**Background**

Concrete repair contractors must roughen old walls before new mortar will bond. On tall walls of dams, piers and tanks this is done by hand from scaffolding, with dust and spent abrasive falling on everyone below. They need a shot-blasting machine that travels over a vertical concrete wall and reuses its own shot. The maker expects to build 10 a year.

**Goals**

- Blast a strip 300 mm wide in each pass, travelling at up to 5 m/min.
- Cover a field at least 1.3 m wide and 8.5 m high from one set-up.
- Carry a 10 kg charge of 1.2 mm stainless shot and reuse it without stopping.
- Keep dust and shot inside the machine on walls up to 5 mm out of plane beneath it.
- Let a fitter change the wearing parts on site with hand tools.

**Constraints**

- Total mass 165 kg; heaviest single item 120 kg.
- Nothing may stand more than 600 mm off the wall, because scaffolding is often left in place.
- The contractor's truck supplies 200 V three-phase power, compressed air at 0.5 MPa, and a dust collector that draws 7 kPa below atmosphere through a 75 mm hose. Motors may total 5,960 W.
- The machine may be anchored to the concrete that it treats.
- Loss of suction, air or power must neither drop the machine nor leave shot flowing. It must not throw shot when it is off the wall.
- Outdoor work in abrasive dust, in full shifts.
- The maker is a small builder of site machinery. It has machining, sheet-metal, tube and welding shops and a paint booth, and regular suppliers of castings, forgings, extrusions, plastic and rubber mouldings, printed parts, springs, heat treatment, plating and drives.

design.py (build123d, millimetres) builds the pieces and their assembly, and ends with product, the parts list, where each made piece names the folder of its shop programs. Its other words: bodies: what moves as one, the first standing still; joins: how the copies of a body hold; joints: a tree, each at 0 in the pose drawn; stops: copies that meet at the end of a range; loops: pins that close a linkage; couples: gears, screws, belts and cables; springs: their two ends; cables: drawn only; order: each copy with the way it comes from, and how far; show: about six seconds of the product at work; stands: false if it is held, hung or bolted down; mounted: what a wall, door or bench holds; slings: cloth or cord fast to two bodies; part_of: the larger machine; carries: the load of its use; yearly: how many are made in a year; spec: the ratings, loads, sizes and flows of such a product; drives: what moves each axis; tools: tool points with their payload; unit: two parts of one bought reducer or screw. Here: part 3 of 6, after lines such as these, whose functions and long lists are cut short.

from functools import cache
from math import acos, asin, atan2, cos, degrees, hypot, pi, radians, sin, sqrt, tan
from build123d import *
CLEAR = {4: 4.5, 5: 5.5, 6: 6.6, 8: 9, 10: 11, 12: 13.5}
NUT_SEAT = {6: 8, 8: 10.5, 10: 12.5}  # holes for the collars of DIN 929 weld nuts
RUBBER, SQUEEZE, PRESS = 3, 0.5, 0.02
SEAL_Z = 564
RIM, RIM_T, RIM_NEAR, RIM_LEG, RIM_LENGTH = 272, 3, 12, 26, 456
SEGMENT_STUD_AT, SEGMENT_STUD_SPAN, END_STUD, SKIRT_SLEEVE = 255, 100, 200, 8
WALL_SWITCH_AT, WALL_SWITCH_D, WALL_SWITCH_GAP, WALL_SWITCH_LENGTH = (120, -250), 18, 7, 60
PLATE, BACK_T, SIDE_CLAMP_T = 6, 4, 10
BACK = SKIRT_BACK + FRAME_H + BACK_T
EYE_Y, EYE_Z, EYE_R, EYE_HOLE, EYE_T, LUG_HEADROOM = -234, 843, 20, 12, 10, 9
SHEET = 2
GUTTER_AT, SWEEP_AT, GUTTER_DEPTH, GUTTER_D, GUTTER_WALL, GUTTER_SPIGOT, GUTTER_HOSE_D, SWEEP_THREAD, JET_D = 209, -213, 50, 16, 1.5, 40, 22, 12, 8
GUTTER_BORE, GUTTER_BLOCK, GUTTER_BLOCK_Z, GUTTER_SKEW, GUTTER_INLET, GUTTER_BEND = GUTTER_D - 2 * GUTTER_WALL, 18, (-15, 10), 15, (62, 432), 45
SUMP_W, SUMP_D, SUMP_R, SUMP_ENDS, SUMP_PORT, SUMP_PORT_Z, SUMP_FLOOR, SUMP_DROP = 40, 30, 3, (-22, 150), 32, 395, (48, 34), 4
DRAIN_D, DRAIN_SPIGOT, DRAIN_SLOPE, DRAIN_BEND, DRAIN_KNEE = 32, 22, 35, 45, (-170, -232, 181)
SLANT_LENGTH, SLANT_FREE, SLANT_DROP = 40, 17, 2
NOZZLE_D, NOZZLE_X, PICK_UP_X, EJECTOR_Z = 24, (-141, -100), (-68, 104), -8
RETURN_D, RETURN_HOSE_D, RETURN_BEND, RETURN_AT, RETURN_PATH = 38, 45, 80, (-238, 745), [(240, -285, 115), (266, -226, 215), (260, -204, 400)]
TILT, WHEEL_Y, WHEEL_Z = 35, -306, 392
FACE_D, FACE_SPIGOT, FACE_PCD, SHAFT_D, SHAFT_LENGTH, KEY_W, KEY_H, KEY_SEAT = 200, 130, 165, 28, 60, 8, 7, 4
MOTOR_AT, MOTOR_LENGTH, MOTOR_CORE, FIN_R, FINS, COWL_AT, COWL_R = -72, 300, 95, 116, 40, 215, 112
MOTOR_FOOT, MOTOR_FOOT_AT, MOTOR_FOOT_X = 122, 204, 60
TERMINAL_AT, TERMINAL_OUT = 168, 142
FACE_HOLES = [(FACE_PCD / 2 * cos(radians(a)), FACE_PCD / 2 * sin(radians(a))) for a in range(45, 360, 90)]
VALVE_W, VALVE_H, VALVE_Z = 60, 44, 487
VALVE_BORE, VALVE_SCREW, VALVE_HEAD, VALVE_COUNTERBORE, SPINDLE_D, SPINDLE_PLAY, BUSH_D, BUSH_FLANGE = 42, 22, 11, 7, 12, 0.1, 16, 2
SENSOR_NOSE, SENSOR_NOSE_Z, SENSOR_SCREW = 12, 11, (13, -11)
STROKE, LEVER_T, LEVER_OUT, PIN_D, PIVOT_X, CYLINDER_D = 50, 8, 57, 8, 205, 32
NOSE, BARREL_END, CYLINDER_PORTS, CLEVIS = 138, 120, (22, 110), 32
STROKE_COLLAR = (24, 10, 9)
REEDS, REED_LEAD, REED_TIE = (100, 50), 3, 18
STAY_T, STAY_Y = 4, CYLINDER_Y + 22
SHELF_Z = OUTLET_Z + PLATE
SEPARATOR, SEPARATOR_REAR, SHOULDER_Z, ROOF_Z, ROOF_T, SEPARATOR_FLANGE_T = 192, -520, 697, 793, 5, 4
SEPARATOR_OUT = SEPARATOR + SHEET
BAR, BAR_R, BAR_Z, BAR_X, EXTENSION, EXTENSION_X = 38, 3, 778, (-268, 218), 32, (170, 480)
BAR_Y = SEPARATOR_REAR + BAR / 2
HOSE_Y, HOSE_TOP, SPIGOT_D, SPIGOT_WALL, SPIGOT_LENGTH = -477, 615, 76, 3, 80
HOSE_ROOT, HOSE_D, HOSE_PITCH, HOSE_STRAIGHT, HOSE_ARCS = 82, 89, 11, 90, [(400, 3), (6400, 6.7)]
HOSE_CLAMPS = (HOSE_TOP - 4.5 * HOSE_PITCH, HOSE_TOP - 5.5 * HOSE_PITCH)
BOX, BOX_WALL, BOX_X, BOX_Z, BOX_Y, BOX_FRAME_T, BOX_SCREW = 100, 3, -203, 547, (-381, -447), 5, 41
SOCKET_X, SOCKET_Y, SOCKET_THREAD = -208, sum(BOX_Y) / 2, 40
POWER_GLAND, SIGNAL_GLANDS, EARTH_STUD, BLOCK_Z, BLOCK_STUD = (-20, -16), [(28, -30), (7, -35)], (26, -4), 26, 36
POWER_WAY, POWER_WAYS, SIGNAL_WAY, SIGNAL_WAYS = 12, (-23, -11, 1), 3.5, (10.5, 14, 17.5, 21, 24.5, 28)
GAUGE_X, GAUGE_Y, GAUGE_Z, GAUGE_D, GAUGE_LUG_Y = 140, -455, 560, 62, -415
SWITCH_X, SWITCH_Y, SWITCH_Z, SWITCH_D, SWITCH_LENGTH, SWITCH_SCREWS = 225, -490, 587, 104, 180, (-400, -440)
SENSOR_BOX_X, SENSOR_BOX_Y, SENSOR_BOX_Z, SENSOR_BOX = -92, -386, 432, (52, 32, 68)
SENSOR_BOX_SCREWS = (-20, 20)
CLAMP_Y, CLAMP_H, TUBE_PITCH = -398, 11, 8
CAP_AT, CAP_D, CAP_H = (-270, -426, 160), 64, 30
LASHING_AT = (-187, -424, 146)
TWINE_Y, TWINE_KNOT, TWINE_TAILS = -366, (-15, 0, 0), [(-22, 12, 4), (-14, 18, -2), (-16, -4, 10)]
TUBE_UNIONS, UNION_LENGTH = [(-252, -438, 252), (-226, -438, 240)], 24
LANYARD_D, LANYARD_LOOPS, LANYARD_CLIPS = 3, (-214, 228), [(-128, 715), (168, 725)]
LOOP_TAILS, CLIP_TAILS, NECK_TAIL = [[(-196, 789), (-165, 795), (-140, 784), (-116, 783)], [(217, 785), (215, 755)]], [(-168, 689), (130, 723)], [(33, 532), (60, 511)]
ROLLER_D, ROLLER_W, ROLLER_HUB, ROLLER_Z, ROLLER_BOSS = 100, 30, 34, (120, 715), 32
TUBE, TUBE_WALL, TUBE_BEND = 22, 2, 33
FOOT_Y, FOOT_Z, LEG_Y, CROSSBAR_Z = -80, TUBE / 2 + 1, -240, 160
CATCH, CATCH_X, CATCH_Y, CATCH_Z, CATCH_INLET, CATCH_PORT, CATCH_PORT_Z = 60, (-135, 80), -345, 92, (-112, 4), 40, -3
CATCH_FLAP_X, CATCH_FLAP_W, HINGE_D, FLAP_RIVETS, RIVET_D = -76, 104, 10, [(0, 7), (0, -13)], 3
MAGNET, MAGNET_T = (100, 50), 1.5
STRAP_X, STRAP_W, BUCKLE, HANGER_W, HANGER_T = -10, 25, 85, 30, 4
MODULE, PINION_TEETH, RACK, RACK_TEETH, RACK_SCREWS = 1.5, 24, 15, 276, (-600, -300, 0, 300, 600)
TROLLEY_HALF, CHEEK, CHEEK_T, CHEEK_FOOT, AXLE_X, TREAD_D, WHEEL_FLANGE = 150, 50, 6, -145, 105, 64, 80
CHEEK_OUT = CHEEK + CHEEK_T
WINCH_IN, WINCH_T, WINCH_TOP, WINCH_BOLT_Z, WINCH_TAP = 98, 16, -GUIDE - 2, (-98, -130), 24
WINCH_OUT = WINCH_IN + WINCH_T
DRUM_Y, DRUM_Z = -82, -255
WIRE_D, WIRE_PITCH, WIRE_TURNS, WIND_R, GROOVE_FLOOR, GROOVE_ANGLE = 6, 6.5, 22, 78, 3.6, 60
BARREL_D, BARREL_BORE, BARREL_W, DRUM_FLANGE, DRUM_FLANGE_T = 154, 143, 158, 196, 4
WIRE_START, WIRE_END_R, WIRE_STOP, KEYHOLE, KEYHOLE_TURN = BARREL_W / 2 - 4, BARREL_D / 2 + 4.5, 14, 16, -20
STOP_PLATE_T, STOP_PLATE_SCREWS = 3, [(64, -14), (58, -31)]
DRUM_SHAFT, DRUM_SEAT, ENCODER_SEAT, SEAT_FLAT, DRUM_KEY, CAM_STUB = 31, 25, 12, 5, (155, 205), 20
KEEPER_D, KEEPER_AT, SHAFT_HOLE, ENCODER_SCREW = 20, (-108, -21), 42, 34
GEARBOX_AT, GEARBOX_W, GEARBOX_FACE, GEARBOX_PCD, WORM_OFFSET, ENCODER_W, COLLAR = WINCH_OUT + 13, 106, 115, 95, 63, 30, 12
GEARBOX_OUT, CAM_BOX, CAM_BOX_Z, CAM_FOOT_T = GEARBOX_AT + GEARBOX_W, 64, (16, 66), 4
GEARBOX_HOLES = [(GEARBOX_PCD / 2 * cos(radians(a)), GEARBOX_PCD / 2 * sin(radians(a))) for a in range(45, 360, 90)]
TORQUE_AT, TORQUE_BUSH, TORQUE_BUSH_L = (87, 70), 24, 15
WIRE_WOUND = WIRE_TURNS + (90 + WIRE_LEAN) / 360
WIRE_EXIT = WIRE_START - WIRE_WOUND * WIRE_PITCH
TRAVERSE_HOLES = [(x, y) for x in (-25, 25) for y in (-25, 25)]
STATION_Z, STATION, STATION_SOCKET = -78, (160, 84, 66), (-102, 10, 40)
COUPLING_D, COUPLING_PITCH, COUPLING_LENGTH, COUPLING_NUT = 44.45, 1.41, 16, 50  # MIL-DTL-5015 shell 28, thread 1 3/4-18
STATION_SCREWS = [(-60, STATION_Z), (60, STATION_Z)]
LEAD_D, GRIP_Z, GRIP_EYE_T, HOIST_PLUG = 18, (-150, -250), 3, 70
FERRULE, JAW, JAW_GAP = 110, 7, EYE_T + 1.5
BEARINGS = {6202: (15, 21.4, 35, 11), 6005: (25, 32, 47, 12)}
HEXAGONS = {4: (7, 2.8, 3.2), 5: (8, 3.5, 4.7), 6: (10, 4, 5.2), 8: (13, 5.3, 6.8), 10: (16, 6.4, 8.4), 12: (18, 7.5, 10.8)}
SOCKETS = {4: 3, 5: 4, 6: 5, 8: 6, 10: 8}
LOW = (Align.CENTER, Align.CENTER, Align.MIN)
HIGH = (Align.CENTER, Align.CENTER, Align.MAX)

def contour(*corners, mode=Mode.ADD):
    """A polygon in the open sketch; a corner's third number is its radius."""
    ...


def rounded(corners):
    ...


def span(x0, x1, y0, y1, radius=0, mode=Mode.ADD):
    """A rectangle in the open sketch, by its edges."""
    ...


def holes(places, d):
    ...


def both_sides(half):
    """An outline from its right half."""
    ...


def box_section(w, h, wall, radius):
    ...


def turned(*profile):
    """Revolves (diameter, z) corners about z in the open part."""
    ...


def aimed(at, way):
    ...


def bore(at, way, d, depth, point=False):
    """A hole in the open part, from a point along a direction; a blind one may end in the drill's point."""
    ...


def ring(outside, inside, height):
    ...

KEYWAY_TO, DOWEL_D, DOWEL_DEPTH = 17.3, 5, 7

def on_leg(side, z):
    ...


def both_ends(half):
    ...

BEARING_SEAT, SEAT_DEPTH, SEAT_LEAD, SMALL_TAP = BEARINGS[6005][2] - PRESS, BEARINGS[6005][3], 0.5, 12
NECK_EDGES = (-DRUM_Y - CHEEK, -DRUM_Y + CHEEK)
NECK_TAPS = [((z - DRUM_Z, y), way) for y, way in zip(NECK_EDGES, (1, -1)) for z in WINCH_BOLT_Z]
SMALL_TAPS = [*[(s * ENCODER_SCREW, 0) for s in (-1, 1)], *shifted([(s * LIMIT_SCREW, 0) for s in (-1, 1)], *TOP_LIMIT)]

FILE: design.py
def winch_blank(side):
    """Its neck is bolted between the cheeks, and passes close under the guide, so that the trolley can't lift off."""
    (rear, front), top, foot = NECK_EDGES, WINCH_TOP - DRUM_Z, CHEEK_FOOT - DRUM_Z - 8
    with BuildPart() as blank:
        with BuildSketch(Plane.XY.offset(side * WINCH_IN)):
            contour((top, rear, 2), (top, front, 2), (foot, front, 16), (-125, 5, 14), (-125, -40, 14), (22, -48, 40), (foot, rear, 8))
            holes([(0, 0)], SHAFT_HOLE)
        extrude(amount=side * WINCH_T)
    return blank.part


def winch_plate(side):
    inward = (0, 0, -side)
    with BuildPart() as plate:
        add(winch_blank(side))
        bore((0, 0, side * WINCH_IN), (0, 0, side), BEARING_SEAT, SEAT_DEPTH)
        chamfer([edge for edge in plate.edges(Select.LAST).filter_by(GeomType.CIRCLE) if abs(abs(edge.center().Z) - WINCH_IN) < PRESS], SEAT_LEAD)
        bore((*KEEPER_AT, side * WINCH_OUT), inward, CLEAR[8], WINCH_T)
        for (x, y), way in NECK_TAPS:
            bore((x, y, side * (WINCH_IN + WINCH_T / 2)), (0, way, 0), 8, WINCH_TAP, point=True)
        if side > 0:
            bore((*TORQUE_AT, WINCH_OUT), inward, 10, WINCH_T)
        else:
            for at in SMALL_TAPS:
                bore((*at, -WINCH_OUT), inward, 4, SMALL_TAP, point=True)
    return plate.part


def make_left_winch_plate():
    return winch_plate(1)


def make_right_winch_plate():
    return winch_plate(-1)


def make_torque_arm():
    """The gearbox rides on the drum's shaft, and this keeps it from turning, so that it follows the shaft's run-out."""
    with BuildPart() as arm:
        with BuildSketch():
            Circle(GEARBOX_FACE / 2)
            SlotCenterPoint((TORQUE_AT[0] / 2, TORQUE_AT[1] / 2), (0, 0), 42)
            holes([(0, 0)], 50)
            holes(GEARBOX_HOLES, CLEAR[8])
            holes([TORQUE_AT], TORQUE_BUSH)
        extrude(amount=PLATE)
    return arm.part


SEAT_END, STUB_AT = WINCH_IN + SEAT_DEPTH + 2, GEARBOX_OUT + COLLAR
DRUM_SHAFT_Z = (-WINCH_OUT - ENCODER_W - COLLAR, STUB_AT + CAM_STUB)
DRUM_FLATS = [(DRUM_SHAFT_Z[0], DRUM_SHAFT_Z[0] + COLLAR), (STUB_AT + 4, DRUM_SHAFT_Z[1])]
DRUM_SHAFT_PROFILE = [(0, DRUM_SHAFT_Z[0]), (ENCODER_SEAT - 1, DRUM_SHAFT_Z[0]), (ENCODER_SEAT, DRUM_SHAFT_Z[0] + 0.5), (ENCODER_SEAT, -SEAT_END, 1.5), (DRUM_SEAT - 2, -SEAT_END),
                      (DRUM_SEAT + PRESS / 2, 1 - SEAT_END), (DRUM_SEAT + PRESS / 2, -WINCH_IN), (DRUM_SHAFT, -WINCH_IN), (DRUM_SHAFT, WINCH_IN), (DRUM_SEAT + PRESS / 2, WINCH_IN),
                      (DRUM_SEAT + PRESS / 2, SEAT_END), (DRUM_SEAT - 0.04, SEAT_END + 1), (DRUM_SEAT - 0.04, STUB_AT - 1), (DRUM_SEAT - 2.04, STUB_AT), (ENCODER_SEAT - 0.04, STUB_AT, 1.5),
                      (ENCODER_SEAT - 0.04, DRUM_SHAFT_Z[1] - 0.5), (ENCODER_SEAT - 1.04, DRUM_SHAFT_Z[1]), (0, DRUM_SHAFT_Z[1])]


def keyseat(shaft, ends):
    """Cuts the seat of an 8 x 7 key on the +x side of the open part."""
    with BuildSketch(Plane.YZ.offset(shaft / 2 - KEY_SEAT)) as seat:
        with Locations((0, sum(ends) / 2)):
            SlotOverall(ends[1] - ends[0], KEY_W, rotation=90)
    extrude(seat.sketch, KEY_H, mode=Mode.SUBTRACT)


def make_drum_shaft():
    """The flat on one end drives the encoder, that on the other the cam switch."""
    with BuildPart() as shaft:
        turned(*DRUM_SHAFT_PROFILE)
        keyseat(DRUM_SEAT, DRUM_KEY)
        with BuildSketch(Plane.XZ):
            for ends in DRUM_FLATS:
                span(SEAT_FLAT, ENCODER_SEAT, *ends)
        extrude(amount=ENCODER_SEAT, both=True, mode=Mode.SUBTRACT)
    return shaft.part


def drum_helix(section, radius, turns):
    """A section, swept up from the +x side along the drum's left-hand helix."""
    with BuildPart(mode=Mode.PRIVATE) as helix:
        with BuildLine() as path:
            Helix(WIRE_PITCH, turns * WIRE_PITCH, radius, lefthand=True)
        with BuildSketch(Plane.XZ):
            with Locations((radius, 0)):
                add(section)
        sweep(path=path.line, is_frenet=True)
    return helix.part


GROOVE_ROOT, BARREL_PROFILE = 2 * WIND_R - WIRE_D, both_ends([(BARREL_BORE, BARREL_W / 2), (BARREL_D, BARREL_W / 2)])


def make_drum_barrel():
    """Its groove takes the whole wire in one layer, on its floor and both flanks, and lays it even when the wire pulls 4 degrees askew."""
    deep = (BARREL_D - GROOVE_ROOT) / 2 + 0.3
    mouth = GROOVE_FLOOR / 2 + deep * tan(radians(GROOVE_ANGLE / 2))
    with BuildSketch() as section:
        contour((0, -GROOVE_FLOOR / 2), (deep, -mouth), (deep, mouth), (0, GROOVE_FLOOR / 2))
    groove = drum_helix(section.sketch, GROOVE_ROOT / 2, 1)
    with BuildPart() as barrel:
        turned(*BARREL_PROFILE)
        for k in range(-2, WIRE_TURNS + 3):
            with Locations((0, 0, WIRE_START - (k + 1) * WIRE_PITCH)):
                add(groove, mode=Mode.SUBTRACT)
    return barrel.part


KEYHOLE_AT = Vector(BARREL_D / 2 + KEYHOLE / 2, 0).rotate(Axis.Z, KEYHOLE_TURN)


@cache
def make_drum_flange():
    """The wire's swaged stop passes the keyhole's eye, and is drawn to the end of the slot."""
    with BuildPart() as flange:
        with BuildSketch():
            Circle(DRUM_FLANGE / 2)
            holes([(0, 0)], DRUM_SHAFT + 0.4)
            with PolarLocations(45, 4, 25):
                Circle(20, mode=Mode.SUBTRACT)
            SlotArc(Edge.make_circle(WIRE_END_R, start_angle=KEYHOLE_TURN, end_angle=0), WIRE_D + 1, mode=Mode.SUBTRACT)
            holes([KEYHOLE_AT], KEYHOLE)
            holes(STOP_PLATE_SCREWS, 5)
        extrude(amount=DRUM_FLANGE_T)
    return flange.part


def make_stop_plate():
    """Shuts the keyhole behind the wire's stop, so that a pull the other way can't draw it out."""
    edge = -WIRE_STOP / 2 - 0.5
    with BuildPart() as plate:
        with BuildSketch():
            contour((58, edge, 3), (94, edge, 3), (86, -40, 3), (48, -40, 3))
            holes(STOP_PLATE_SCREWS, CLEAR[5])
        extrude(amount=STOP_PLATE_T)
    return plate.part


# Standard parts

def hexagon(across, height):
    """A chamfered hexagon on z = 0 in the open part."""
    corner, edge = across / cos(pi / 6), min(across * 0.06, height / 4)
    with BuildPart(mode=Mode.PRIVATE) as head:
        with BuildSketch():
            RegularPolygon(across / 2, 6, major_radius=False)
        extrude(amount=height)
        with BuildSketch(Plane.XZ):
            Polygon((0, 0), (across / 2 - 0.1, 0), (corner / 2 + 0.1, edge), (corner / 2 + 0.1, height - edge), (across / 2 - 0.1, height), (0, height), align=None)
        revolve(axis=Axis.Z, mode=Mode.INTERSECT)
    add(head.part)


def shank(d, length):
    return [(0, -length), (d - 1, -length), (d, 0.5 - length)]


def socket(across, top, depth):
    with BuildSketch(Plane.XY.offset(top)) as recess:
        RegularPolygon(across / 2, 6, major_radius=False)
    extrude(recess.sketch, -depth, mode=Mode.SUBTRACT)


@cache
def make_bolt(d, length):
    with BuildPart() as bolt:
        hexagon(*HEXAGONS[d][:2])
        turned(*shank(d, length), (d, 0), (0, 0))
    return bolt.part


@cache
def make_cap_screw(d, length):
    head = {4: 7, 5: 8.5, 6: 10, 8: 13, 10: 16}[d]
    with BuildPart() as screw:
        turned(*shank(d, length), (d, 0), (head, 0), (head, 0.9 * d), (head - 0.2 * d, d), (0, d))
        socket(SOCKETS[d], d, 0.55 * d)
    return screw.part


@cache
def make_button_screw(d, length):
    head, high = {4: 7.6, 5: 9.5, 6: 10.5, 8: 14, 10: 17.5}[d], 0.55 * d
    with BuildPart() as screw:
        turned(*shank(d, length), (d, 0), (head, 0), (head, 0.15 * high), (0.9 * head, 0.42 * high), (0.68 * head, 0.78 * high), (0.44 * head, high), (0, high))
        socket(0.6 * d, high, 0.55 * high)
    return screw.part


@cache
def make_countersunk_screw(d, length):
    with BuildPart() as screw:
        turned(*shank(d, length), (d, -0.62 * d), (2.24 * d, 0), (0, 0))
        socket(0.62 * d, 0, 0.44 * d)
    return screw.part


@cache
def make_nut(d):
    across, _, height = HEXAGONS[d]
    with BuildPart() as nut:
        hexagon(across, height)
        turned((0, height), (0.94 * across, height), (0.8 * across, 1.35 * height), (0, 1.35 * height))
        Hole(d / 2)
    return nut.part


WELD_NUTS, NUT_COLLAR = {6: (11, 5), 8: (14, 6.5), 10: (17, 8)}, {6: 0.6, 8: 0.9, 10: 1.15}


@cache
def make_weld_nut(d):
    with BuildPart() as nut:
        hexagon(*WELD_NUTS[d])
        Cylinder(NUT_SEAT[d] / 2 - 0.05, NUT_COLLAR[d], align=HIGH)
        Hole(d / 2)
    return nut.part


def make_wing_nut():
    with BuildPart() as nut:
        turned((0, 0), (10, 0), (8, 6.5), (0, 6.5))
        with BuildSketch(Plane.XZ):
            contour(*both_sides([(4.2, 2), (9.8, 6.5), (12.5, 11.5), (8.5, 13), (3, 6)]))
        extrude(amount=1, both=True)
        Hole(2.5)
    return nut.part


@cache
def make_rivet():
    grip = SHEET + MAGNET_T
    with BuildPart() as rivet:
        head = [(RIVET_D, 0), (5.25, 0), (4.6, 0.85), (3.2, 1.45), (1.6, 1.72), (0, 1.8)]
        turned(*reversed(head), *[(d, -grip - z) for d, z in head])
    return rivet.part


@cache
def make_weld_stud():
    with BuildPart() as stud:
        turned(*shank(5, 16), (5, 0), (0, 0))
    return stud.part


WASHERS = {5: (15, 5.3, 1.2), 6: (22, 6.6, 2), 8: (21, 8.4, 4), 10: (20, 10.5, 2), 12: (24, 13, 2.5)}


@cache
def make_washer(d):
    return ring(*WASHERS[d])


SEALING_WASHER = (10, 5.7, 1)


@cache
def make_sealing_washer():
    return ring(*SEALING_WASHER)


@cache
def make_skirt_sleeve():
    """Sits in the skirt and limits its squeeze, so that the segments stand solid on the rim."""
    return ring(SKIRT_SLEEVE, WASHERS[5][1], RUBBER - SQUEEZE)


@cache
def make_inner_ring(size):
    inside, race, _, width = BEARINGS[size]
    with BuildPart() as inner:
        turned((inside, 0, 0.6), (race, 0), (race, width), (inside, width, 0.6))
    return inner.part


@cache
def make_outer_ring(size):
    _, race, outside, width = BEARINGS[size]
    with BuildPart() as outer:
        turned((race + 0.2, 0), (outside, 0, 0.6), (outside, width, 0.6), (race + 0.2, width))
    return outer.part


@cache
def make_key(length):
    with BuildPart() as key:
        with BuildSketch(Plane.YZ):
            SlotOverall(length, KEY_W, rotation=90)
        extrude(amount=KEY_H)
    return key.part


def make_dowel():
    with BuildPart() as dowel:
        turned((0, 0), (DOWEL_D - 1, 0), (DOWEL_D, 0.5), (DOWEL_D, 11.5), (DOWEL_D - 1, 12), (0, 12))
    return dowel.part


@cache
def make_gland(thread, cable):
    with BuildPart() as gland:
        hexagon(thread + 4, 4)
        turned((0, -9), (thread, -9), (thread, 6), (thread + 5, 6), (thread + 5, 18), (thread + 1, 23), (0, 23))
        Hole(cable / 2 + 0.1)
    return gland.part


@cache
def make_lock_nut(thread):
    with BuildPart() as nut:
        hexagon(thread + 5, 5)
        Hole(thread / 2)
    return nut.part


# Bought units, to their outside sizes

MOTOR_KEY = (8, 53)


def make_wheel_motor():
    """Its face lies on z = 0."""
    with BuildPart() as motor:
        with BuildSketch(Plane.XZ):
            contour((MOTOR_CORE - 3, -8), (MOTOR_CORE + 6, -8), (FIN_R, -42), (FIN_R, 14 - COWL_AT), (COWL_R - 6, -COWL_AT), (MOTOR_CORE - 3, -COWL_AT))
        fin = extrude(amount=2, both=True, mode=Mode.PRIVATE)
        turned((0, -1), (FACE_SPIGOT - 16, -1), (FACE_SPIGOT - 16, 3.5), (FACE_SPIGOT - 0.04, 3.5), (FACE_SPIGOT - 0.04, 0), (FACE_D, 0), (FACE_D, -6), (2 * MOTOR_CORE, -7),
            (2 * MOTOR_CORE, 1 - COWL_AT), (2 * COWL_R, 1 - COWL_AT), (2 * COWL_R, 32 - MOTOR_LENGTH, 20), (2 * COWL_R - 46, -MOTOR_LENGTH, 10), (0, -MOTOR_LENGTH))
        with PolarLocations(0, FINS, 180 / FINS):
            add(fin)
        with BuildSketch(Plane.XZ.offset(MOTOR_FOOT)):
            span(-MOTOR_FOOT_X - 18, MOTOR_FOOT_X + 18, -MOTOR_FOOT_AT - 17, -MOTOR_FOOT_AT + 30, 5)
        extrude(amount=-70)
        with BuildSketch(Plane.YZ.offset(-TERMINAL_OUT)):
            span(-38, 38, -TERMINAL_AT - 36, -TERMINAL_AT + 36, 8)
        extrude(amount=58)
        gland, level_way = Vector(18 - TERMINAL_OUT, -32, 18 - TERMINAL_AT), Vector(0, -cos(radians(TILT)), sin(radians(TILT)))
        with Locations(aimed(gland, level_way)):
            Cylinder(14, 30, align=LOW)
        bore(gland, level_way, 19, 45)
        revolve(Plane.XZ * rounded([(0, 4), (17.6, 4), (17.6, -40), (50, -40), (50, -190), (15.1, -190), (15.1, -232), (COWL_R - 2, -232), (COWL_R - 2, -262),
            (84, 2 - MOTOR_LENGTH), (0, 2 - MOTOR_LENGTH)]), Axis.Z, mode=Mode.SUBTRACT)
        with BuildSketch(Plane.XY.offset(-MOTOR_LENGTH)):
            for r in range(26, 82, 12):
                with PolarLocations(0, 4):
                    SlotArc(Edge.make_circle(r, start_angle=14, end_angle=76), 6)
        extrude(amount=3, mode=Mode.SUBTRACT)
        for x, y in FACE_HOLES:
            bore((x, y, 0), (0, 0, -1), 10, 20)
        for x in (-MOTOR_FOOT_X, MOTOR_FOOT_X):
            bore((x, -MOTOR_FOOT, -MOTOR_FOOT_AT), (0, 1, 0), 8, 18)
    return motor.part


def make_wheel_motor_rotor():
    with BuildPart() as rotor:
        turned((0, SHAFT_LENGTH), (SHAFT_D - 2, SHAFT_LENGTH), (SHAFT_D - 0.02, SHAFT_LENGTH - 1), (SHAFT_D - 0.02, 0), (35, 0), (35, -40.1), (99, -40.1), (99, -189.9),
            (30, -189.9), (30, -238), (180, -238), (180, -241), (40, -241), (40, -268), (0, -268))
        with PolarLocations(56, 7):
            with Locations((0, 0, -240)):
                Box(66, 3, 26, align=HIGH)
        keyseat(SHAFT_D, MOTOR_KEY)
        bore((0, 0, SHAFT_LENGTH), (0, 0, -1), 10, 24)
    return rotor.part


def make_air_cylinder():
    """Along z from its pivot, with both elbows on the +y side. Its spring pushes the rod out, which shuts the valve."""
    with BuildPart() as cylinder:
        turned((0, -17), (CYLINDER_D, -17, 5), (CYLINDER_D, BARREL_END), (22, BARREL_END), (22, NOSE), (10.1, NOSE), (10.1, BARREL_END - 12), (25.1, BARREL_END - 12),
            (25.1, BARREL_END - 22 - STROKE), (0, BARREL_END - 22 - STROKE))
        bore((-CYLINDER_D / 2, 0, 0), (1, 0, 0), PIN_D + 0.06, CYLINDER_D)
        for z in CYLINDER_PORTS:
            with Locations(aimed((0, 14, z), (0, 1, 0))):
                Cylinder(5.5, 17, align=LOW)
            with Locations((0, 25, z)):
                Cylinder(5, 16, align=LOW)
            bore((0, 25, z + 16), (0, 0, -1), 6.2, 10)
        for z in REEDS:
            with Locations((0, -18, z)):
                Box(8, 6, 20)  # reed switch
    return cylinder.part


@cache
def make_cable_tie():
    """Holds a reed switch's lead to the cylinder."""
    with BuildPart() as tie:
        with BuildSketch():
            for band, mode in ((1, Mode.ADD), (0, Mode.SUBTRACT)):
                with BuildSketch(mode=mode):
                    Circle(CYLINDER_D / 2 + band)
                    with Locations((0, -CYLINDER_D / 2)):
                        SlotCenterToCenter(REED_LEAD + 1, REED_LEAD + 2 * band, rotation=90)
        extrude(amount=1.5, both=True)
    return tie.part


ROD_END = PIVOT_X + STROKE / 2


def make_piston_rod():
    with BuildPart() as rod:
        turned((0, BARREL_END - 22), (25, BARREL_END - 22), (25, BARREL_END - 12), (10, BARREL_END - 12), (10, ROD_END - CLEVIS), (0, ROD_END - CLEVIS))
        with BuildSketch(Plane.YZ):
            span(-8, 8, ROD_END - CLEVIS, ROD_END + 10, 4)
        extrude(amount=8, both=True)
        with Locations((0, 0, ROD_END - 23)):
            Box(LEVER_T + 0.6, 20, 40, align=LOW, mode=Mode.SUBTRACT)
        bore((-8, 0, ROD_END), (1, 0, 0), PIN_D, 16)
    return rod.part


def make_stroke_collar():
    """Clamped on the rod, it meets the cylinder's nose and sets how far the valve opens. Against the clevis, as here, it lets 1.1 kg/s of shot through."""
    outside, inside, width = STROKE_COLLAR
    with BuildPart() as collar:
        add(ring(outside, inside, width))
        with Locations((outside / 2, 0, 0)):
            Box(outside, 1.5, width, align=LOW, mode=Mode.SUBTRACT)
        with Locations(aimed((8, 0, width / 2), (0, -1, 0))):
            Cylinder(2, 8)
        with Locations(aimed((8, -7, width / 2), (0, -1, 0))):
            Cylinder(3.5, 4, align=LOW)
    return collar.part


def make_clevis_pin():
    with BuildPart() as pin:
        turned((0, 11), (17, 11), (18, 8), (PIN_D - 0.04, 8), (PIN_D - 0.04, -8.2), (6, -8.2), (6, -8.95), (PIN_D - 0.04, -8.95), (PIN_D - 0.04, -10), (PIN_D - 1, -10.5), (0, -10.5))
    return pin.part


def make_pin_clip():
    with BuildPart() as clip:
        with BuildSketch():
            Circle(6)
            holes([(0, 0)], 6)
            contour((0, -2.6), (0, 2.6), (7, 2.6), (7, -2.6), mode=Mode.SUBTRACT)
        extrude(amount=0.7)
    return clip.part


PIVOT_LENGTH = 35


def make_pivot_screw():
    with BuildPart() as screw:
        turned(*shank(6, PIVOT_LENGTH + 11), (6, -PIVOT_LENGTH), (PIN_D, -PIVOT_LENGTH), (PIN_D, 0), (13, 0), (13, 5.5), (0, 5.5))
        socket(4, 5.5, 3)
    return screw.part


FLOW_SENSOR = (72, 40, 42)


def make_flow_sensor():
    long, wide, high = FLOW_SENSOR
    with BuildPart() as sensor:
        with BuildSketch(Plane.XZ):
            contour((0, -17), (0, 17), (-18, 17), (-28, high / 2, 8), (-long, high / 2, 6), (-long, -high / 2, 6), (-28, -high / 2, 8), (-18, -17))
        extrude(amount=wide / 2, both=True)
        with Locations(aimed((0, 0, SENSOR_NOSE_Z), (1, 0, 0))):
            Cylinder(SENSOR_NOSE / 2 - 0.05, (VALVE_W - VALVE_BORE) / 2 - 0.3, align=LOW)
        bore((0, *SENSOR_SCREW), (-1, 0, 0), CLEAR[5], 20)
        bore((-14, *SENSOR_SCREW), (-1, 0, 0), 10, long)
    return sensor.part


def make_sensor_box():
    w, d, h = SENSOR_BOX
    with BuildPart() as box:
        with BuildSketch():
            RectangleRounded(w, h, 5)
        extrude(amount=d)
        fillet(box.edges().group_by(Axis.Z)[-1], 2)
        for z in SENSOR_BOX_SCREWS:
            bore((8, z, 0), (0, 0, 1), CLEAR[4], d)
    return box.part


def make_tube_clamp():
    """Grips the two air tubes, which run along x."""
    with BuildPart() as clamp:
        with BuildSketch(Plane.YZ):
            contour((7, -CLAMP_H), (7, 5, 4), (-TUBE_PITCH - 7, 5, 4), (-TUBE_PITCH - 7, -CLAMP_H))
            holes([(0, 0), (-TUBE_PITCH, 0)], 6)
        extrude(amount=5, both=True)
    return clamp.part

def make_gauge():
    """Its dial faces +z, and its G1/4 stem points back through the lug."""
    seat = GAUGE_Y - GAUGE_LUG_Y + STAY_T
    with BuildPart() as gauge:
        turned((0, seat - 14), (13.2, seat - 14), (13.2, seat), (19, seat), (19, -26), (GAUGE_D - 3, -26, 3), (GAUGE_D - 3, -7), (GAUGE_D, -7), (GAUGE_D, 0, 2), (GAUGE_D - 7, 0),
            (GAUGE_D - 7, -5), (0, -5))
    return gauge.part


def make_gauge_dial():
    with BuildPart() as dial:
        Cylinder((GAUGE_D - 7) / 2, 1.5, align=LOW)
        with BuildSketch(Plane.XY.offset(1.5)):
            with PolarLocations(23, 11, -45, 270, endpoint=True):
                Rectangle(5, 0.8)
        extrude(amount=-0.3, mode=Mode.SUBTRACT)
    return dial.part


def make_gauge_needle():
    with BuildPart() as needle:
        with BuildSketch():
            Polygon((-22, 0), (11, -1.4), (11, 1.4), align=None)
            Circle(3)
        extrude(amount=1)
    return needle.part


def make_gauge_union():
    with BuildPart() as union:
        hexagon(17, 12)
        turned((0, 12), (12, 12), (12, 24), (0, 24))
        bore((0, 0, 0), (0, 0, 1), 13.2, 11)
        Hole(3.1)
    return union.part


def switch_cap_outline():
    r = SWITCH_D / 2
    return rounded(both_sides([(r + 1, 5), (r - 14, r - 4, 10), (16, r + 3, 10)]))


def make_vacuum_switch():
    """Its face is z = 0, with the body behind it."""
    with BuildPart() as switch:
        turned((0, 0), (56, 0), (56, -2), (60, -2), (60, 0), (SWITCH_D, 0, 5), (SWITCH_D, -SWITCH_LENGTH, 6), (0, -SWITCH_LENGTH))
        with BuildSketch():
            span(-SWITCH_D, SWITCH_D, 5, SWITCH_D)
        extrude(amount=-30, mode=Mode.SUBTRACT)
        with BuildSketch(Plane.XY.offset(-3)):
            span(-42, 42, -11, 4, 2)
        extrude(amount=7)
        with BuildSketch(Plane.XY.offset(4)):
            span(2, 20, -6, 4, 2)  # the cap's latch
        extrude(amount=3)
        with Locations((0, SHELF_Z - SWITCH_Z + 15, SWITCH_Y - sum(SWITCH_SCREWS) / 2)):
            Box(40, 30, 60)
        for y in SWITCH_SCREWS:
            bore((0, SHELF_Z - SWITCH_Z, SWITCH_Y - y), (0, 1, 0), 6, 16)
        for x, y in ((-20, 15), (20, 15), (0, -25)):
            with Locations((x, y, -SWITCH_LENGTH)):
                Cylinder(6, 12, align=HIGH)
            bore((x, y, -SWITCH_LENGTH - 12), (0, 0, 1), 6.2, 10)
    return switch.part


def make_switch_cap():
    with BuildPart() as cap:
        extrude(switch_cap_outline(), -30)
        with BuildSketch():
            Circle(30)
            Circle(28, mode=Mode.SUBTRACT)
        extrude(amount=-2, mode=Mode.SUBTRACT)
    return cap.part


def make_terminal_block():
    """Three power ways between barriers, and six three-tier terminals for the signals."""
    with BuildPart() as block:
        Box(2 * BLOCK_STUD + 12, 24, 6, align=LOW)
        Box(60, 24, 16, align=LOW)
        with Locations((POWER_WAYS[1], 0)):
            with GridLocations(POWER_WAY, 0, len(POWER_WAYS) + 1, 1):
                Box(2, 24, 24, align=LOW)
        with Locations(*[(x, 0) for x in SIGNAL_WAYS]):
            Box(SIGNAL_WAY - 0.4, 24, 20, align=LOW)
            Box(SIGNAL_WAY - 0.4, 16, 26, align=LOW)
            Box(SIGNAL_WAY - 0.4, 8, 32, align=LOW)
        with Locations((-BLOCK_STUD, 0), (BLOCK_STUD, 0)):
            Hole(CLEAR[5] / 2)
    return block.part


def make_power_socket():
    """Shell size 50; its flange lies on z = 0 and its contacts point up into the box."""
    with BuildPart() as socket_:
        turned((0, 12), (SOCKET_THREAD, 12), (SOCKET_THREAD, 0), (60, 0), (60, -8), (54, -8), (54, -24), (0, -24))
    return socket_.part


def make_power_plug():
    with BuildPart() as plug:
        turned((54, -10), (66, -10), (68, -12), (68, -27), (66, -29), (58, -29), (58, -54), (60, -55), (60, -84), (54, -90), (34, -90), (34, -92), (0, -92), (0, -24), (54, -24))
        with BuildSketch(Plane.XY.offset(-91)):
            RectangleRounded(38, 36, 8)
        extrude(amount=-27)
        for x in (-10, 10):
            with Locations(aimed((x, -18, -104), (0, -1, 0))):
                Cylinder(4, 3, align=LOW)
    return plug.part


def make_plug_boot():
    with BuildPart() as boot:
        turned((0, 0), (31, 0), (31, -10), (28, -13), (27, -48), (23.2, -48), (23.2, -20), (0, -20))
    return boot.part


def make_cable_sleeve():
    return ring(27, 23.2, 23)


@cache
def make_air_coupler():
    with BuildPart() as coupler:
        turned((4, 0), (12, 0), (12, -14), (14, -14), (14, -20), (8, -20), (8, -27), (6.5, -28), (8, -30), (8, -36), (4, -36))
    return coupler.part


@cache
def make_tube_union():
    with BuildPart() as union:
        turned(*both_ends([(11, 5), (12, 6), (12, UNION_LENGTH / 2 - 3), (8, UNION_LENGTH / 2 - 3), (8, UNION_LENGTH / 2 - 1.5), (11, UNION_LENGTH / 2 - 1.5), (11, UNION_LENGTH / 2),
                           (4, UNION_LENGTH / 2)]))
    return union.part


def make_socket_cap():
    with BuildPart() as cap:
        turned((0, 0), (CAP_D, 0, 2), (CAP_D, -20), (CAP_D - 3, -21), (CAP_D - 3, -CAP_H), (54, -CAP_H), (54, -3), (0, -3))
    return cap.part


CHAIN_TOP = Vector(SOCKET_X - 19, SOCKET_Y, BOX_Z - BOX / 2 - 104)
CAP_WAY = Vector(0.3, -0.28, 0.9).normalized()
CHAIN_FOOT = Vector(CAP_AT) + CAP_WAY * CAP_H / 2


def make_cap_chain():
    """A bead chain from the plug's clamp to the cap, in the head's frame."""
    knee, heel = CHAIN_TOP + Vector(-7, 0, 0), CHAIN_FOOT + CAP_WAY * 7
    count = int((heel - knee).length / 8)
    with BuildPart() as chain:
        for a, b in ((CHAIN_TOP, knee), (knee, heel), (CHAIN_FOOT, heel)):
            with Locations(aimed(a, b - a)):
                Cylinder(0.9, (b - a).length, align=LOW)
        with Locations(*[aimed(knee + (heel - knee) * k / count, heel - knee) for k in range(count + 1)]):
            Sphere(2.4)
    return chain.part


def corrugated(path, inside, root, crest, pitch, across):
    """A ribbed hose along a path; across is a direction square to its start."""
    count, rings, across = round(path.length / pitch), [], Vector(across)
    stations = [((k + share) / count, d) for k in range(count) for share, d in ((0, crest), (0.22, crest), (0.5, root), (0.78, crest)) if share or not k] + [(1, crest)]
    for at, d in stations:
        way = path % at
        across = (across - way * across.dot(way)).normalized()
        rings.append(Wire.make_circle(d / 2, Plane(path @ at, x_dir=across, z_dir=way)))
    with BuildPart() as hose:
        add(Solid.make_loft(rings, ruled=True))
        with BuildSketch(Plane(path @ 0, z_dir=path % 0)):
            Circle(inside / 2)
        sweep(path=path, mode=Mode.SUBTRACT)
    return hose.part


def hose_path():
    with BuildLine(Plane.XZ) as path:
        run = Line((0, 0), (0, -HOSE_STRAIGHT))
        for radius, angle in HOSE_ARCS:
            run = JernArc(run @ 1, run % 1, radius, angle)
    return Wire(path.edges())


def make_dust_hose():
    return corrugated(hose_path(), SPIGOT_D, HOSE_ROOT, HOSE_D, HOSE_PITCH, (0, 1, 0))


def make_hose_coupling():
    with BuildPart() as coupling:
        turned((70, -8), (SPIGOT_D - 0.2, -8), (SPIGOT_D - 0.2, 0), (HOSE_D + 4, 0), (HOSE_D + 4, 14), (84, 16), (84, 26), (80, 28), (80, 34), (84, 36), (84, 48), (70, 48))
    return coupling.part


@cache
def make_wire_clip(across, wire):
    with BuildPart() as clip:
        Torus(across / 2, wire / 2)
        with Locations((0, -across / 2 - 1.3 * wire, 0)):
            Box(5 * wire, 2 * wire, 1.5 * wire)
    return clip.part


def slanted(at, outward, lean):
    """A slant spigot's plane on a wall: z runs along the spigot."""
    way = Vector(outward) * cos(radians(DRAIN_SLOPE)) + Vector(lean) * sin(radians(DRAIN_SLOPE))
    return Plane(at, x_dir=way.cross(Vector(outward)), z_dir=way)


def along_z(plane, *lengths):
    return [plane.origin + plane.z_dir * length for length in lengths]


SUMP_PLANE = Plane((0, -BACK - SUMP_D / 2, SUMP_PORT_Z), x_dir=(-sin(radians(DRAIN_SLOPE)), 0, cos(radians(DRAIN_SLOPE))), z_dir=(-cos(radians(DRAIN_SLOPE)), 0, -sin(radians(DRAIN_SLOPE))))
SUMP_OUTLET = SUMP_PLANE.shift_origin(SUMP_PLANE.from_local_coords((-SUMP_DROP, 0, 0))).offset(SUMP_ENDS[1] + SHEET)
CATCH_SPIGOT = slanted((CATCH_INLET[0], CATCH_Y + CATCH / 2, CATCH_Z + CATCH_INLET[1]), (0, 1, 0), (0, 0, 1))
RETURN_SPIGOT = slanted((SEPARATOR_OUT, *RETURN_AT), (1, 0, 0), (0, 0, -1))
GUTTER_WAY = Vector(0, -1, 0).rotate(Axis.Z, -GUTTER_SKEW)
GUTTER_EJECTOR = Plane((GUTTER_AT, -GUTTER_DEPTH, SEAL_Z - RIM - GUTTER_BLOCK / 2), x_dir=Vector(0, 0, 1).cross(GUTTER_WAY), z_dir=GUTTER_WAY)
GUTTER_OUTLET = GUTTER_EJECTOR.offset(GUTTER_BLOCK_Z[1])
GUTTER_END = slanted((GUTTER_INLET[0], -BACK, GUTTER_INLET[1]), (0, -1, 0), Vector(1, 0, -1).normalized())
PICK_UP_OUTLET = Plane((CATCH_X[1], CATCH_Y, CATCH_Z + EJECTOR_Z), x_dir=(0, 1, 0), z_dir=(1, 0, 0))


def make_drain_hose():
    with BuildLine() as path:
        FilletPolyline(*along_z(SUMP_OUTLET, 2, 56), DRAIN_KNEE, *along_z(CATCH_SPIGOT, 70, SLANT_FREE), radius=DRAIN_BEND)
    return corrugated(Wire(path.edges()), DRAIN_D - 1, DRAIN_D + 4, DRAIN_D + 10, 8, (0, 1, 0))


def smooth_hose(points, bend, outside, spigot):
    """The wire helix in its wall keeps it round in the bends and under the vacuum; it is drawn plain, over the helix"""
    with BuildPart() as hose:
        with BuildLine() as path:
            FilletPolyline(*points, radius=bend)
        with BuildSketch(Plane(points[0], z_dir=points[1] - points[0])):
            Circle(outside / 2)
            Circle((spigot - 1) / 2, mode=Mode.SUBTRACT)
        sweep(path=path.line)
    return hose.part


def make_return_hose():
    return smooth_hose([*along_z(PICK_UP_OUTLET, 2, 80), *RETURN_PATH, *along_z(RETURN_SPIGOT, 82, SLANT_FREE)], RETURN_BEND, RETURN_HOSE_D, RETURN_D)


def make_gutter_hose():
    """It gives as the seal slides."""
    return smooth_hose([*along_z(GUTTER_OUTLET, 22, 100), *along_z(GUTTER_END, 64, SLANT_FREE)], GUTTER_BEND, GUTTER_HOSE_D, GUTTER_D)


def make_sweep_nozzle():
    """Its stem passes down through the gutter, and its jet points along x."""
    with BuildPart() as nozzle:
        turned((0, -11), (SWEEP_THREAD, -11), (SWEEP_THREAD, 0), (16, 0), (16, 12, 3), (0, 12))
        bore((0, 0, -11), (0, 0, 1), JET_D + 0.5, 21.5)
        bore((0, 0, 6), (1, 0, 0), JET_D, 9)
    return nozzle.part


def make_wall_switch():
    """Its face is z = 0, and looks at a segment of the seal: 7 mm off on the wall, 15 when the springs have pushed the rim right out."""
    with BuildPart() as switch:
        turned((0, 0), (WALL_SWITCH_D - 2, 0), (WALL_SWITCH_D - 2, 8), (WALL_SWITCH_D, 8), (WALL_SWITCH_D, WALL_SWITCH_LENGTH - 10), (12, WALL_SWITCH_LENGTH - 10), (12, WALL_SWITCH_LENGTH),
               (0, WALL_SWITCH_LENGTH))
    return switch.part


def make_strap():
    bar, half = on_leg(1, CROSSBAR_Z), CATCH / 2
    with BuildSketch() as bundle:
        with BuildLine():
            CenterArc((bar.Y, bar.Z), TUBE / 2, 0, 360)
            for y in (-1, 1):
                for z in (-1, 1):
                    CenterArc((CATCH_Y + y * (half - 4), CATCH_Z + z * (half - 4)), 4, 0, 360)
        make_hull()
    low = CATCH_Z - half - 1
    with BuildPart() as strap:
        with BuildSketch(Plane.YZ):
            add(offset(bundle.sketch, 1.5, mode=Mode.PRIVATE))
            add(bundle.sketch, mode=Mode.SUBTRACT)
        extrude(amount=STRAP_W / 2, both=True)
        with BuildSketch(Plane.YZ):
            span(CATCH_Y - half - 12, CATCH_Y + 4, low - 20, low, 6)
        extrude(amount=BUCKLE)
        with BuildSketch(Plane.XZ.offset(half - CATCH_Y)):
            contour((BUCKLE - STRAP_W, low - 10), (BUCKLE, low - 10), (BUCKLE - 34, low - 110), (BUCKLE - 40, low - 220), (BUCKLE - STRAP_W - 40, low - 220),
                (BUCKLE - STRAP_W - 34, low - 110))
        extrude(amount=1.5)
    return strap.part


def make_lashing():
    """Five turns round the power cable and one round the crossbar."""
    bar = on_leg(1, CROSSBAR_Z)
    with BuildPart() as lashing:
        with BuildSketch(Plane.XZ):
            with Locations(*[(15.5, 7 * k) for k in range(5)]):
                Circle(3.8)
        revolve(axis=Axis.Z)
        with Locations(aimed((11, bar.Y - LASHING_AT[1], bar.Z - LASHING_AT[2]), (1, 0, 0))):
            Torus(TUBE / 2 + 3.5, 3.5)
    return lashing.part


def make_twine():
    """Two turns round the left foot, along z, and their frayed ends."""
    with BuildPart() as twine:
        with Locations((0, 0, -1.5), (0, 0, 1.5)):
            Torus(TUBE / 2 + 2, 2)
        for tail in TWINE_TAILS:
            with Locations(aimed(TWINE_KNOT, tail)):
                Cylinder(1.2, Vector(tail).length, align=LOW)
        with Locations(TWINE_KNOT):
            Sphere(3)
    return twine.part


def strand(*points):
    """Wire from point to point in the open part, with a bead at each bend."""
    for a, b in zip(points, points[1:]):
        with Locations(aimed(a, b - a)):
            Cylinder(LANYARD_D / 2, (b - a).length, align=LOW)
    for point in points[1:-1]:
        with Locations(point):
            Sphere(LANYARD_D / 2 + 0.3)


def make_lanyard():
    """Wire that is looped round both ends of the top bar and carries the hose by its upper clip; its tails stand out of knots and clips."""
    y, neck = SEPARATOR_REAR - 5, Vector(22, SEPARATOR_REAR - 9.6, HOSE_CLAMPS[0])
    bars = zip((BAR, EXTENSION), (BAR_Z + BAR / 2, BAR_Z + SHEET + EXTENSION / 2))
    with BuildPart() as lanyard:
        for x, (clip_x, clip_z), (size, middle), loop_tail, (tail_x, tail_z) in zip(LANYARD_LOOPS, LANYARD_CLIPS, bars, LOOP_TAILS, CLIP_TAILS):
            extrude(Plane.YZ.offset(x) * Pos(BAR_Y, middle) * box_section(size + 2 * LANYARD_D, size + 2 * LANYARD_D, LANYARD_D, BAR_R + LANYARD_D), LANYARD_D / 2, both=True)
            knot, clip = Vector(x, BAR_Y - size / 2 - 4, middle), Vector(clip_x, y, clip_z)
            with Locations(knot):
                Sphere(3.8)
            with Locations(clip):
                Box(14, 8, 12)
            strand(knot, clip, neck)
            strand(knot, *[Vector(a, y - 3, b) for a, b in loop_tail])
            strand(clip, Vector(tail_x, y, tail_z))
        with Locations(neck):
            Sphere(3)
        strand(neck, *[Vector(a, y - 3, b) for a, b in NECK_TAIL])
    return lanyard.part


@cache
def make_roller():
    with BuildPart() as roller:
        low, high = (ROLLER_HUB - ROLLER_W) / 2, (ROLLER_HUB + ROLLER_W) / 2
        turned((16.1, low), (34, low), (38, low + 8), (72, low + 8), (76, low), (ROLLER_D, low, 5), (ROLLER_D, high, 5), (76, high), (72, high - 8), (38, high - 8), (34, high), (16.1, high))
    return roller.part


@cache
def make_roller_sleeve():
    low, high = (ROLLER_HUB - ROLLER_W) / 2 - 0.1, (ROLLER_HUB + ROLLER_W) / 2 + 0.1
    with BuildPart() as sleeve:
        turned((10.2, 0), (20, 0), (20, low), (16, low), (16, high), (20, high), (20, ROLLER_HUB), (10.2, ROLLER_HUB))
    return sleeve.part


@cache
def make_tube_plug():
    stem = TUBE - 2 * TUBE_WALL + SQUEEZE
    with BuildPart() as plug:
        turned((0, -12), (stem - 2, -12), (stem, -10), (stem, 0), (TUBE, 0), (TUBE, 6, 5), (0, 6))
    return plug.part


def make_fixed_hinge():
    """Along z, with the leaf lying on the box toward +x."""
    with BuildPart() as leaf:
        Cylinder(2.5, 72)
        with Locations((0, 0, -27), (0, 0, 27)):
            Cylinder(HINGE_D / 2, 18)
            with Locations((2, -HINGE_D / 2)):
                Box(24, 2, 18, align=(Align.MIN, Align.CENTER, Align.CENTER))
            with Locations((2, -3)):
                Box(4, 4, 18)
    return leaf.part


def make_moving_hinge():
    with BuildPart() as leaf:
        Cylinder(HINGE_D / 2, 35.6)
        with Locations((-2, 0)):
            Box(2, 26, 35.6, align=(Align.CENTER, Align.MAX, Align.CENTER))
        Hole(2.55)
    return leaf.part


def make_flap_magnet():
    with BuildPart() as pad:
        with BuildSketch():
            Rectangle(*MAGNET)
            holes(FLAP_RIVETS, RIVET_D + 0.1)
        extrude(amount=MAGNET_T)
    return pad.part


def make_rope_fork():
    """The wire's end: a fork whose shank is swaged onto it. It swings freely on the lug."""
    throat = EYE_R + 6
    with BuildPart() as fork:
        with BuildSketch(Plane.YZ):
            contour((-14, -14, 13), (14, -14, 13), (14, throat + 10, 6), (-14, throat + 10, 6))
            holes([(0, 0)], EYE_HOLE)
        extrude(amount=JAW_GAP / 2 + JAW, both=True)
        with BuildSketch(Plane.XZ):
            contour(*both_sides([(JAW_GAP / 2 + 2, -15), (JAW_GAP / 2, -11), (JAW_GAP / 2, throat)]))
        extrude(amount=15, both=True, mode=Mode.SUBTRACT)
        turned((0, throat + 10), (16, throat + 10), (12, throat + 18), (12, FERRULE - 3), (9, FERRULE), (0, FERRULE))
    return fork.part


PIN_SHANK, PIN_THREAD, PIN_HEAD = JAW_GAP + 2 * JAW + 0.5, 14, 24


def make_rope_bolt():
    """A load pin. Its plain shank carries the head, the nut seats on its shoulder, and a finger on the fork's edge keeps it upright."""
    with BuildPart() as pin:
        turned(*shank(10, PIN_SHANK + PIN_THREAD), (10, -PIN_SHANK), (EYE_HOLE - 0.7, -PIN_SHANK), (EYE_HOLE - 0.08, 0.5 - PIN_SHANK), (EYE_HOLE - 0.08, 0), (22, 0), (22, PIN_HEAD, 2),
               (0, PIN_HEAD))
        with BuildSketch(Plane.XZ):
            contour((0, 0), (14.3, 0), (14.3, -5), (18, -5), (18, 4), (0, 4))
        extrude(amount=6, both=True)
    return pin.part


def make_wire_coil():
    """Of its turns, four stay on the drum at the foot of the lift. Its inner end passes the flange, and carries a swaged stop."""
    lead_in = 0.02
    with BuildSketch() as section:
        Circle((WIRE_D - 0.3) / 2)
    with BuildPart() as coil:
        with Locations(Pos(0, 0, WIRE_EXIT) * Rot(0, 0, 360 * WIRE_WOUND)):
            add(drum_helix(section.sketch, WIND_R, WIRE_WOUND + lead_in))
        with Locations((WIRE_END_R, 0, BARREL_W / 2 + DRUM_FLANGE_T)):
            Cylinder(WIRE_D / 2, BARREL_W / 2 + DRUM_FLANGE_T - WIRE_START + 1, align=HIGH)
            Cylinder(WIRE_STOP / 2, 11, align=LOW)
    return coil.part


def make_rack():
    pitch, lean = pi * MODULE, tan(radians(20))
    half, root = RACK_TEETH * pitch / 2, RACK - 2.25 * MODULE
    tip, foot = pitch / 4 - MODULE * lean - 0.05, pitch / 4 + 1.25 * MODULE * lean - 0.05
    teeth = [p for k in range(RACK_TEETH) for x in [half - (k + 0.5) * pitch] for p in ((x + foot, root), (x + tip, RACK), (x - tip, RACK), (x - foot, root))]
    with BuildPart() as rack:
        with BuildSketch(Plane.XZ):
            Polygon((-half, 0), (half, 0), (half, root), *teeth, (-half, root), align=None)
        extrude(amount=RACK / 2, both=True)
        with Locations(*[(x, 0, 0) for x in RACK_SCREWS]):
            Cylinder(2.5, 9, align=LOW, mode=Mode.SUBTRACT)
    return rack.part


def make_pinion():
    pitch_r = MODULE * PINION_TEETH / 2
    base = pitch_r * cos(radians(20))
    involute = lambda r: tan(acos(min(base / r, 1))) - acos(min(base / r, 1))
    flank = [(r, pi / 2 / PINION_TEETH - 0.05 / pitch_r + involute(pitch_r) - involute(r)) for r in (pitch_r - 1.25 * MODULE, base, pitch_r, pitch_r + MODULE / 2, pitch_r + MODULE)]
    tooth = [*[(r, -a) for r, a in flank], *reversed(flank)]
    with BuildPart() as pinion:
        with BuildSketch():
            Polygon(*[(r * sin(a + t), -r * cos(a + t)) for k in range(PINION_TEETH) for t in [2 * pi * k / PINION_TEETH] for r, a in tooth], align=None)
        extrude(amount=RACK / 2, both=True)
        Cylinder(13, RACK / 2 + 14, align=LOW)
        Hole(6)
        bore((0, 0, RACK / 2 + 7), (0, 1, 0), 5, 14)
    return pinion.part


@cache
def make_set_screw():
    with BuildPart() as screw:
        turned(*shank(5, 8), (5, 0), (0, 0))
        socket(2.5, 0, 2.3)
    return screw.part


def make_traverse_motor():
    """Its face lies on z = 0, with the motor standing up along y."""
    with BuildPart() as motor:
        with BuildSketch():
            RectangleRounded(70, 70, 8)
        extrude(amount=56)
        Cylinder(14.9, 3, align=HIGH)
        with Locations(aimed((14, 30, 34), (0, 1, 0))):
            Cylinder(30, 140, align=LOW)
            Cylinder(20, 170, align=LOW)  # encoder
        bore((0, 0, -3), (0, 0, 1), 12.1, 50)
        for x, y in TRAVERSE_HOLES:
            bore((x, y, 0), (0, 0, 1), 5, 12)
    return motor.part


def make_traverse_shaft():
    with BuildPart() as shaft:
        turned(*shank(12, CHEEK_OUT + RACK / 2), (12, 46.9), (0, 46.9))
        with Locations((0, 10, -CHEEK_OUT + 5)):
            Box(12, 10, 40, mode=Mode.SUBTRACT)
    return shaft.part


def make_winch_motor():
    """Helical-worm reducer of size 63 with its face on z = 0; the brake motor lies along -x."""
    with BuildPart() as motor:
        with BuildSketch():
            contour((-72, -72, 24), (72, -72, 24), (72, 100, 12), (-72, 100, 12))
        extrude(amount=GEARBOX_W)
        with BuildSketch(Plane((-72, WORM_OFFSET, GEARBOX_W / 2))):
            contour((0, 0), (0, 34), (-22, 34), (-22, 52), (-32, 52), (-32, 50), (-190, 50), (-190, 52), (-275, 52, 12), (-275, 0))
        revolve(axis=Axis((0, WORM_OFFSET, GEARBOX_W / 2), (1, 0, 0)))
        with Locations((-170, WORM_OFFSET + 62, GEARBOX_W / 2)):
            Box(80, 40, 76)
        Hole(20.1)
        for x, y in GEARBOX_HOLES:
            bore((x, y, 0), (0, 0, 1), 8, 16)
            bore((x, y, GEARBOX_W), (0, 0, -1), 8, 16)
    return motor.part


def make_winch_output():
    with BuildPart() as output:
        Cylinder(20, GEARBOX_W + COLLAR, align=LOW)
        Hole(DRUM_SEAT / 2)
        bore((0, 0, GEARBOX_W + COLLAR / 2), (0, 1, 0), 5, 21)
        with BuildSketch():
            span(0, DRUM_SEAT / 2 + 3.3, -KEY_W / 2, KEY_W / 2)
        extrude(amount=GEARBOX_W + COLLAR, mode=Mode.SUBTRACT)
    return output.part


def make_torque_bush():
    with BuildPart() as bush:
        turned((10.2, 0), (15, 0), (15, 2), (TORQUE_BUSH - 1, 2), (TORQUE_BUSH + 2 * PRESS, 2.5), (TORQUE_BUSH + 2 * PRESS, TORQUE_BUSH_L - 1), (15, TORQUE_BUSH_L - 1), (15, TORQUE_BUSH_L),
               (10.2, TORQUE_BUSH_L))
    return bush.part


def make_encoder():
    with BuildPart() as encoder:
        Cylinder(29, ENCODER_W, align=LOW)
        with BuildSketch():
            SlotCenterToCenter(2 * ENCODER_SCREW, 12)
            holes([(-ENCODER_SCREW, 0), (ENCODER_SCREW, 0)], CLEAR[4])
        extrude(amount=2)
        Hole(10.05)
    return encoder.part


def make_encoder_hub():
    with BuildPart() as hub:
        turned((ENCODER_SEAT, 0), (20, 0), (20, ENCODER_W + 0.5), (28, ENCODER_W + 0.5), (28, ENCODER_W + COLLAR), (ENCODER_SEAT, ENCODER_W + COLLAR))
        bore((0, 0, ENCODER_W + COLLAR / 2), (0, 1, 0), 5, 15)
    return hub.part


def make_cam_switch():
    """Counts the drum's turns through its own gears, apart from the encoder. It stands over the gearbox's collar."""
    low, top = CAM_BOX_Z
    with BuildPart() as switch:
        with BuildSketch():
            SlotCenterToCenter(GEARBOX_PCD, 18)
            holes([(-GEARBOX_PCD / 2, 0), (GEARBOX_PCD / 2, 0)], CLEAR[8])
        extrude(amount=CAM_FOOT_T)
        Cylinder(28, low, align=LOW)
        with BuildSketch(Plane.XY.offset(low)):
            RectangleRounded(CAM_BOX, CAM_BOX, 6)
        extrude(amount=top - low)
        bore((0, 0, 0), (0, 0, 1), 46, low)
        bore((0, 0, 0), (0, 0, 1), 20.1, low + CAM_STUB)
    return switch.part


def make_cam_switch_hub():
    with BuildPart() as hub:
        with BuildSketch():
            Circle(10)
            with BuildSketch(mode=Mode.SUBTRACT):
                Circle(ENCODER_SEAT / 2)
                span(SEAT_FLAT + 0.05, ENCODER_SEAT, -ENCODER_SEAT, ENCODER_SEAT, mode=Mode.SUBTRACT)
        extrude(amount=CAM_STUB - 2)
    return hub.part


def make_hoist_station():
    """Terminal box with the socket for the panel's lead on its left end."""
    w, h, d = STATION
    with BuildPart() as station:
        with BuildSketch():
            RectangleRounded(w, h, 6)
        extrude(amount=d)
        with Locations(aimed(STATION_SOCKET, (1, 0, 0))):
            Cylinder(COUPLING_D / 2, -STATION_SOCKET[0] - w / 2, align=LOW)
        for x, z in STATION_SCREWS:
            bore((x, z - STATION_Z, 0), (0, 0, 1), 5, 12)
    return station.part


def make_hoist_plug():
    with BuildPart() as plug:
        turned((0, 0), (COUPLING_D, 0), (COUPLING_D, -COUPLING_LENGTH), (COUPLING_NUT, -COUPLING_LENGTH), (COUPLING_NUT, 8), (42, 10), (42, HOIST_PLUG - 20), (26, HOIST_PLUG), (0, HOIST_PLUG))
    return plug.part


def make_cable_grip():
    """A mesh sleeve that hangs by its eye, and takes the lead's weight off the plug."""
    top, foot = GRIP_Z
    with BuildPart() as grip:
        with BuildSketch(Plane.XZ):
            Circle(7)
            span(-1, 1, top - 5, 0)
            holes([(0, 0)], CLEAR[6])
        extrude(amount=GRIP_EYE_T / 2, both=True)
        with BuildSketch(Plane.XY.offset(top)):
            with Locations((LEAD_D / 2 + 1.2, 0)):
                Circle(LEAD_D / 2 + 1.6)
                Circle(LEAD_D / 2 + 0.1, mode=Mode.SUBTRACT)
        extrude(amount=foot - top)
    return grip.part
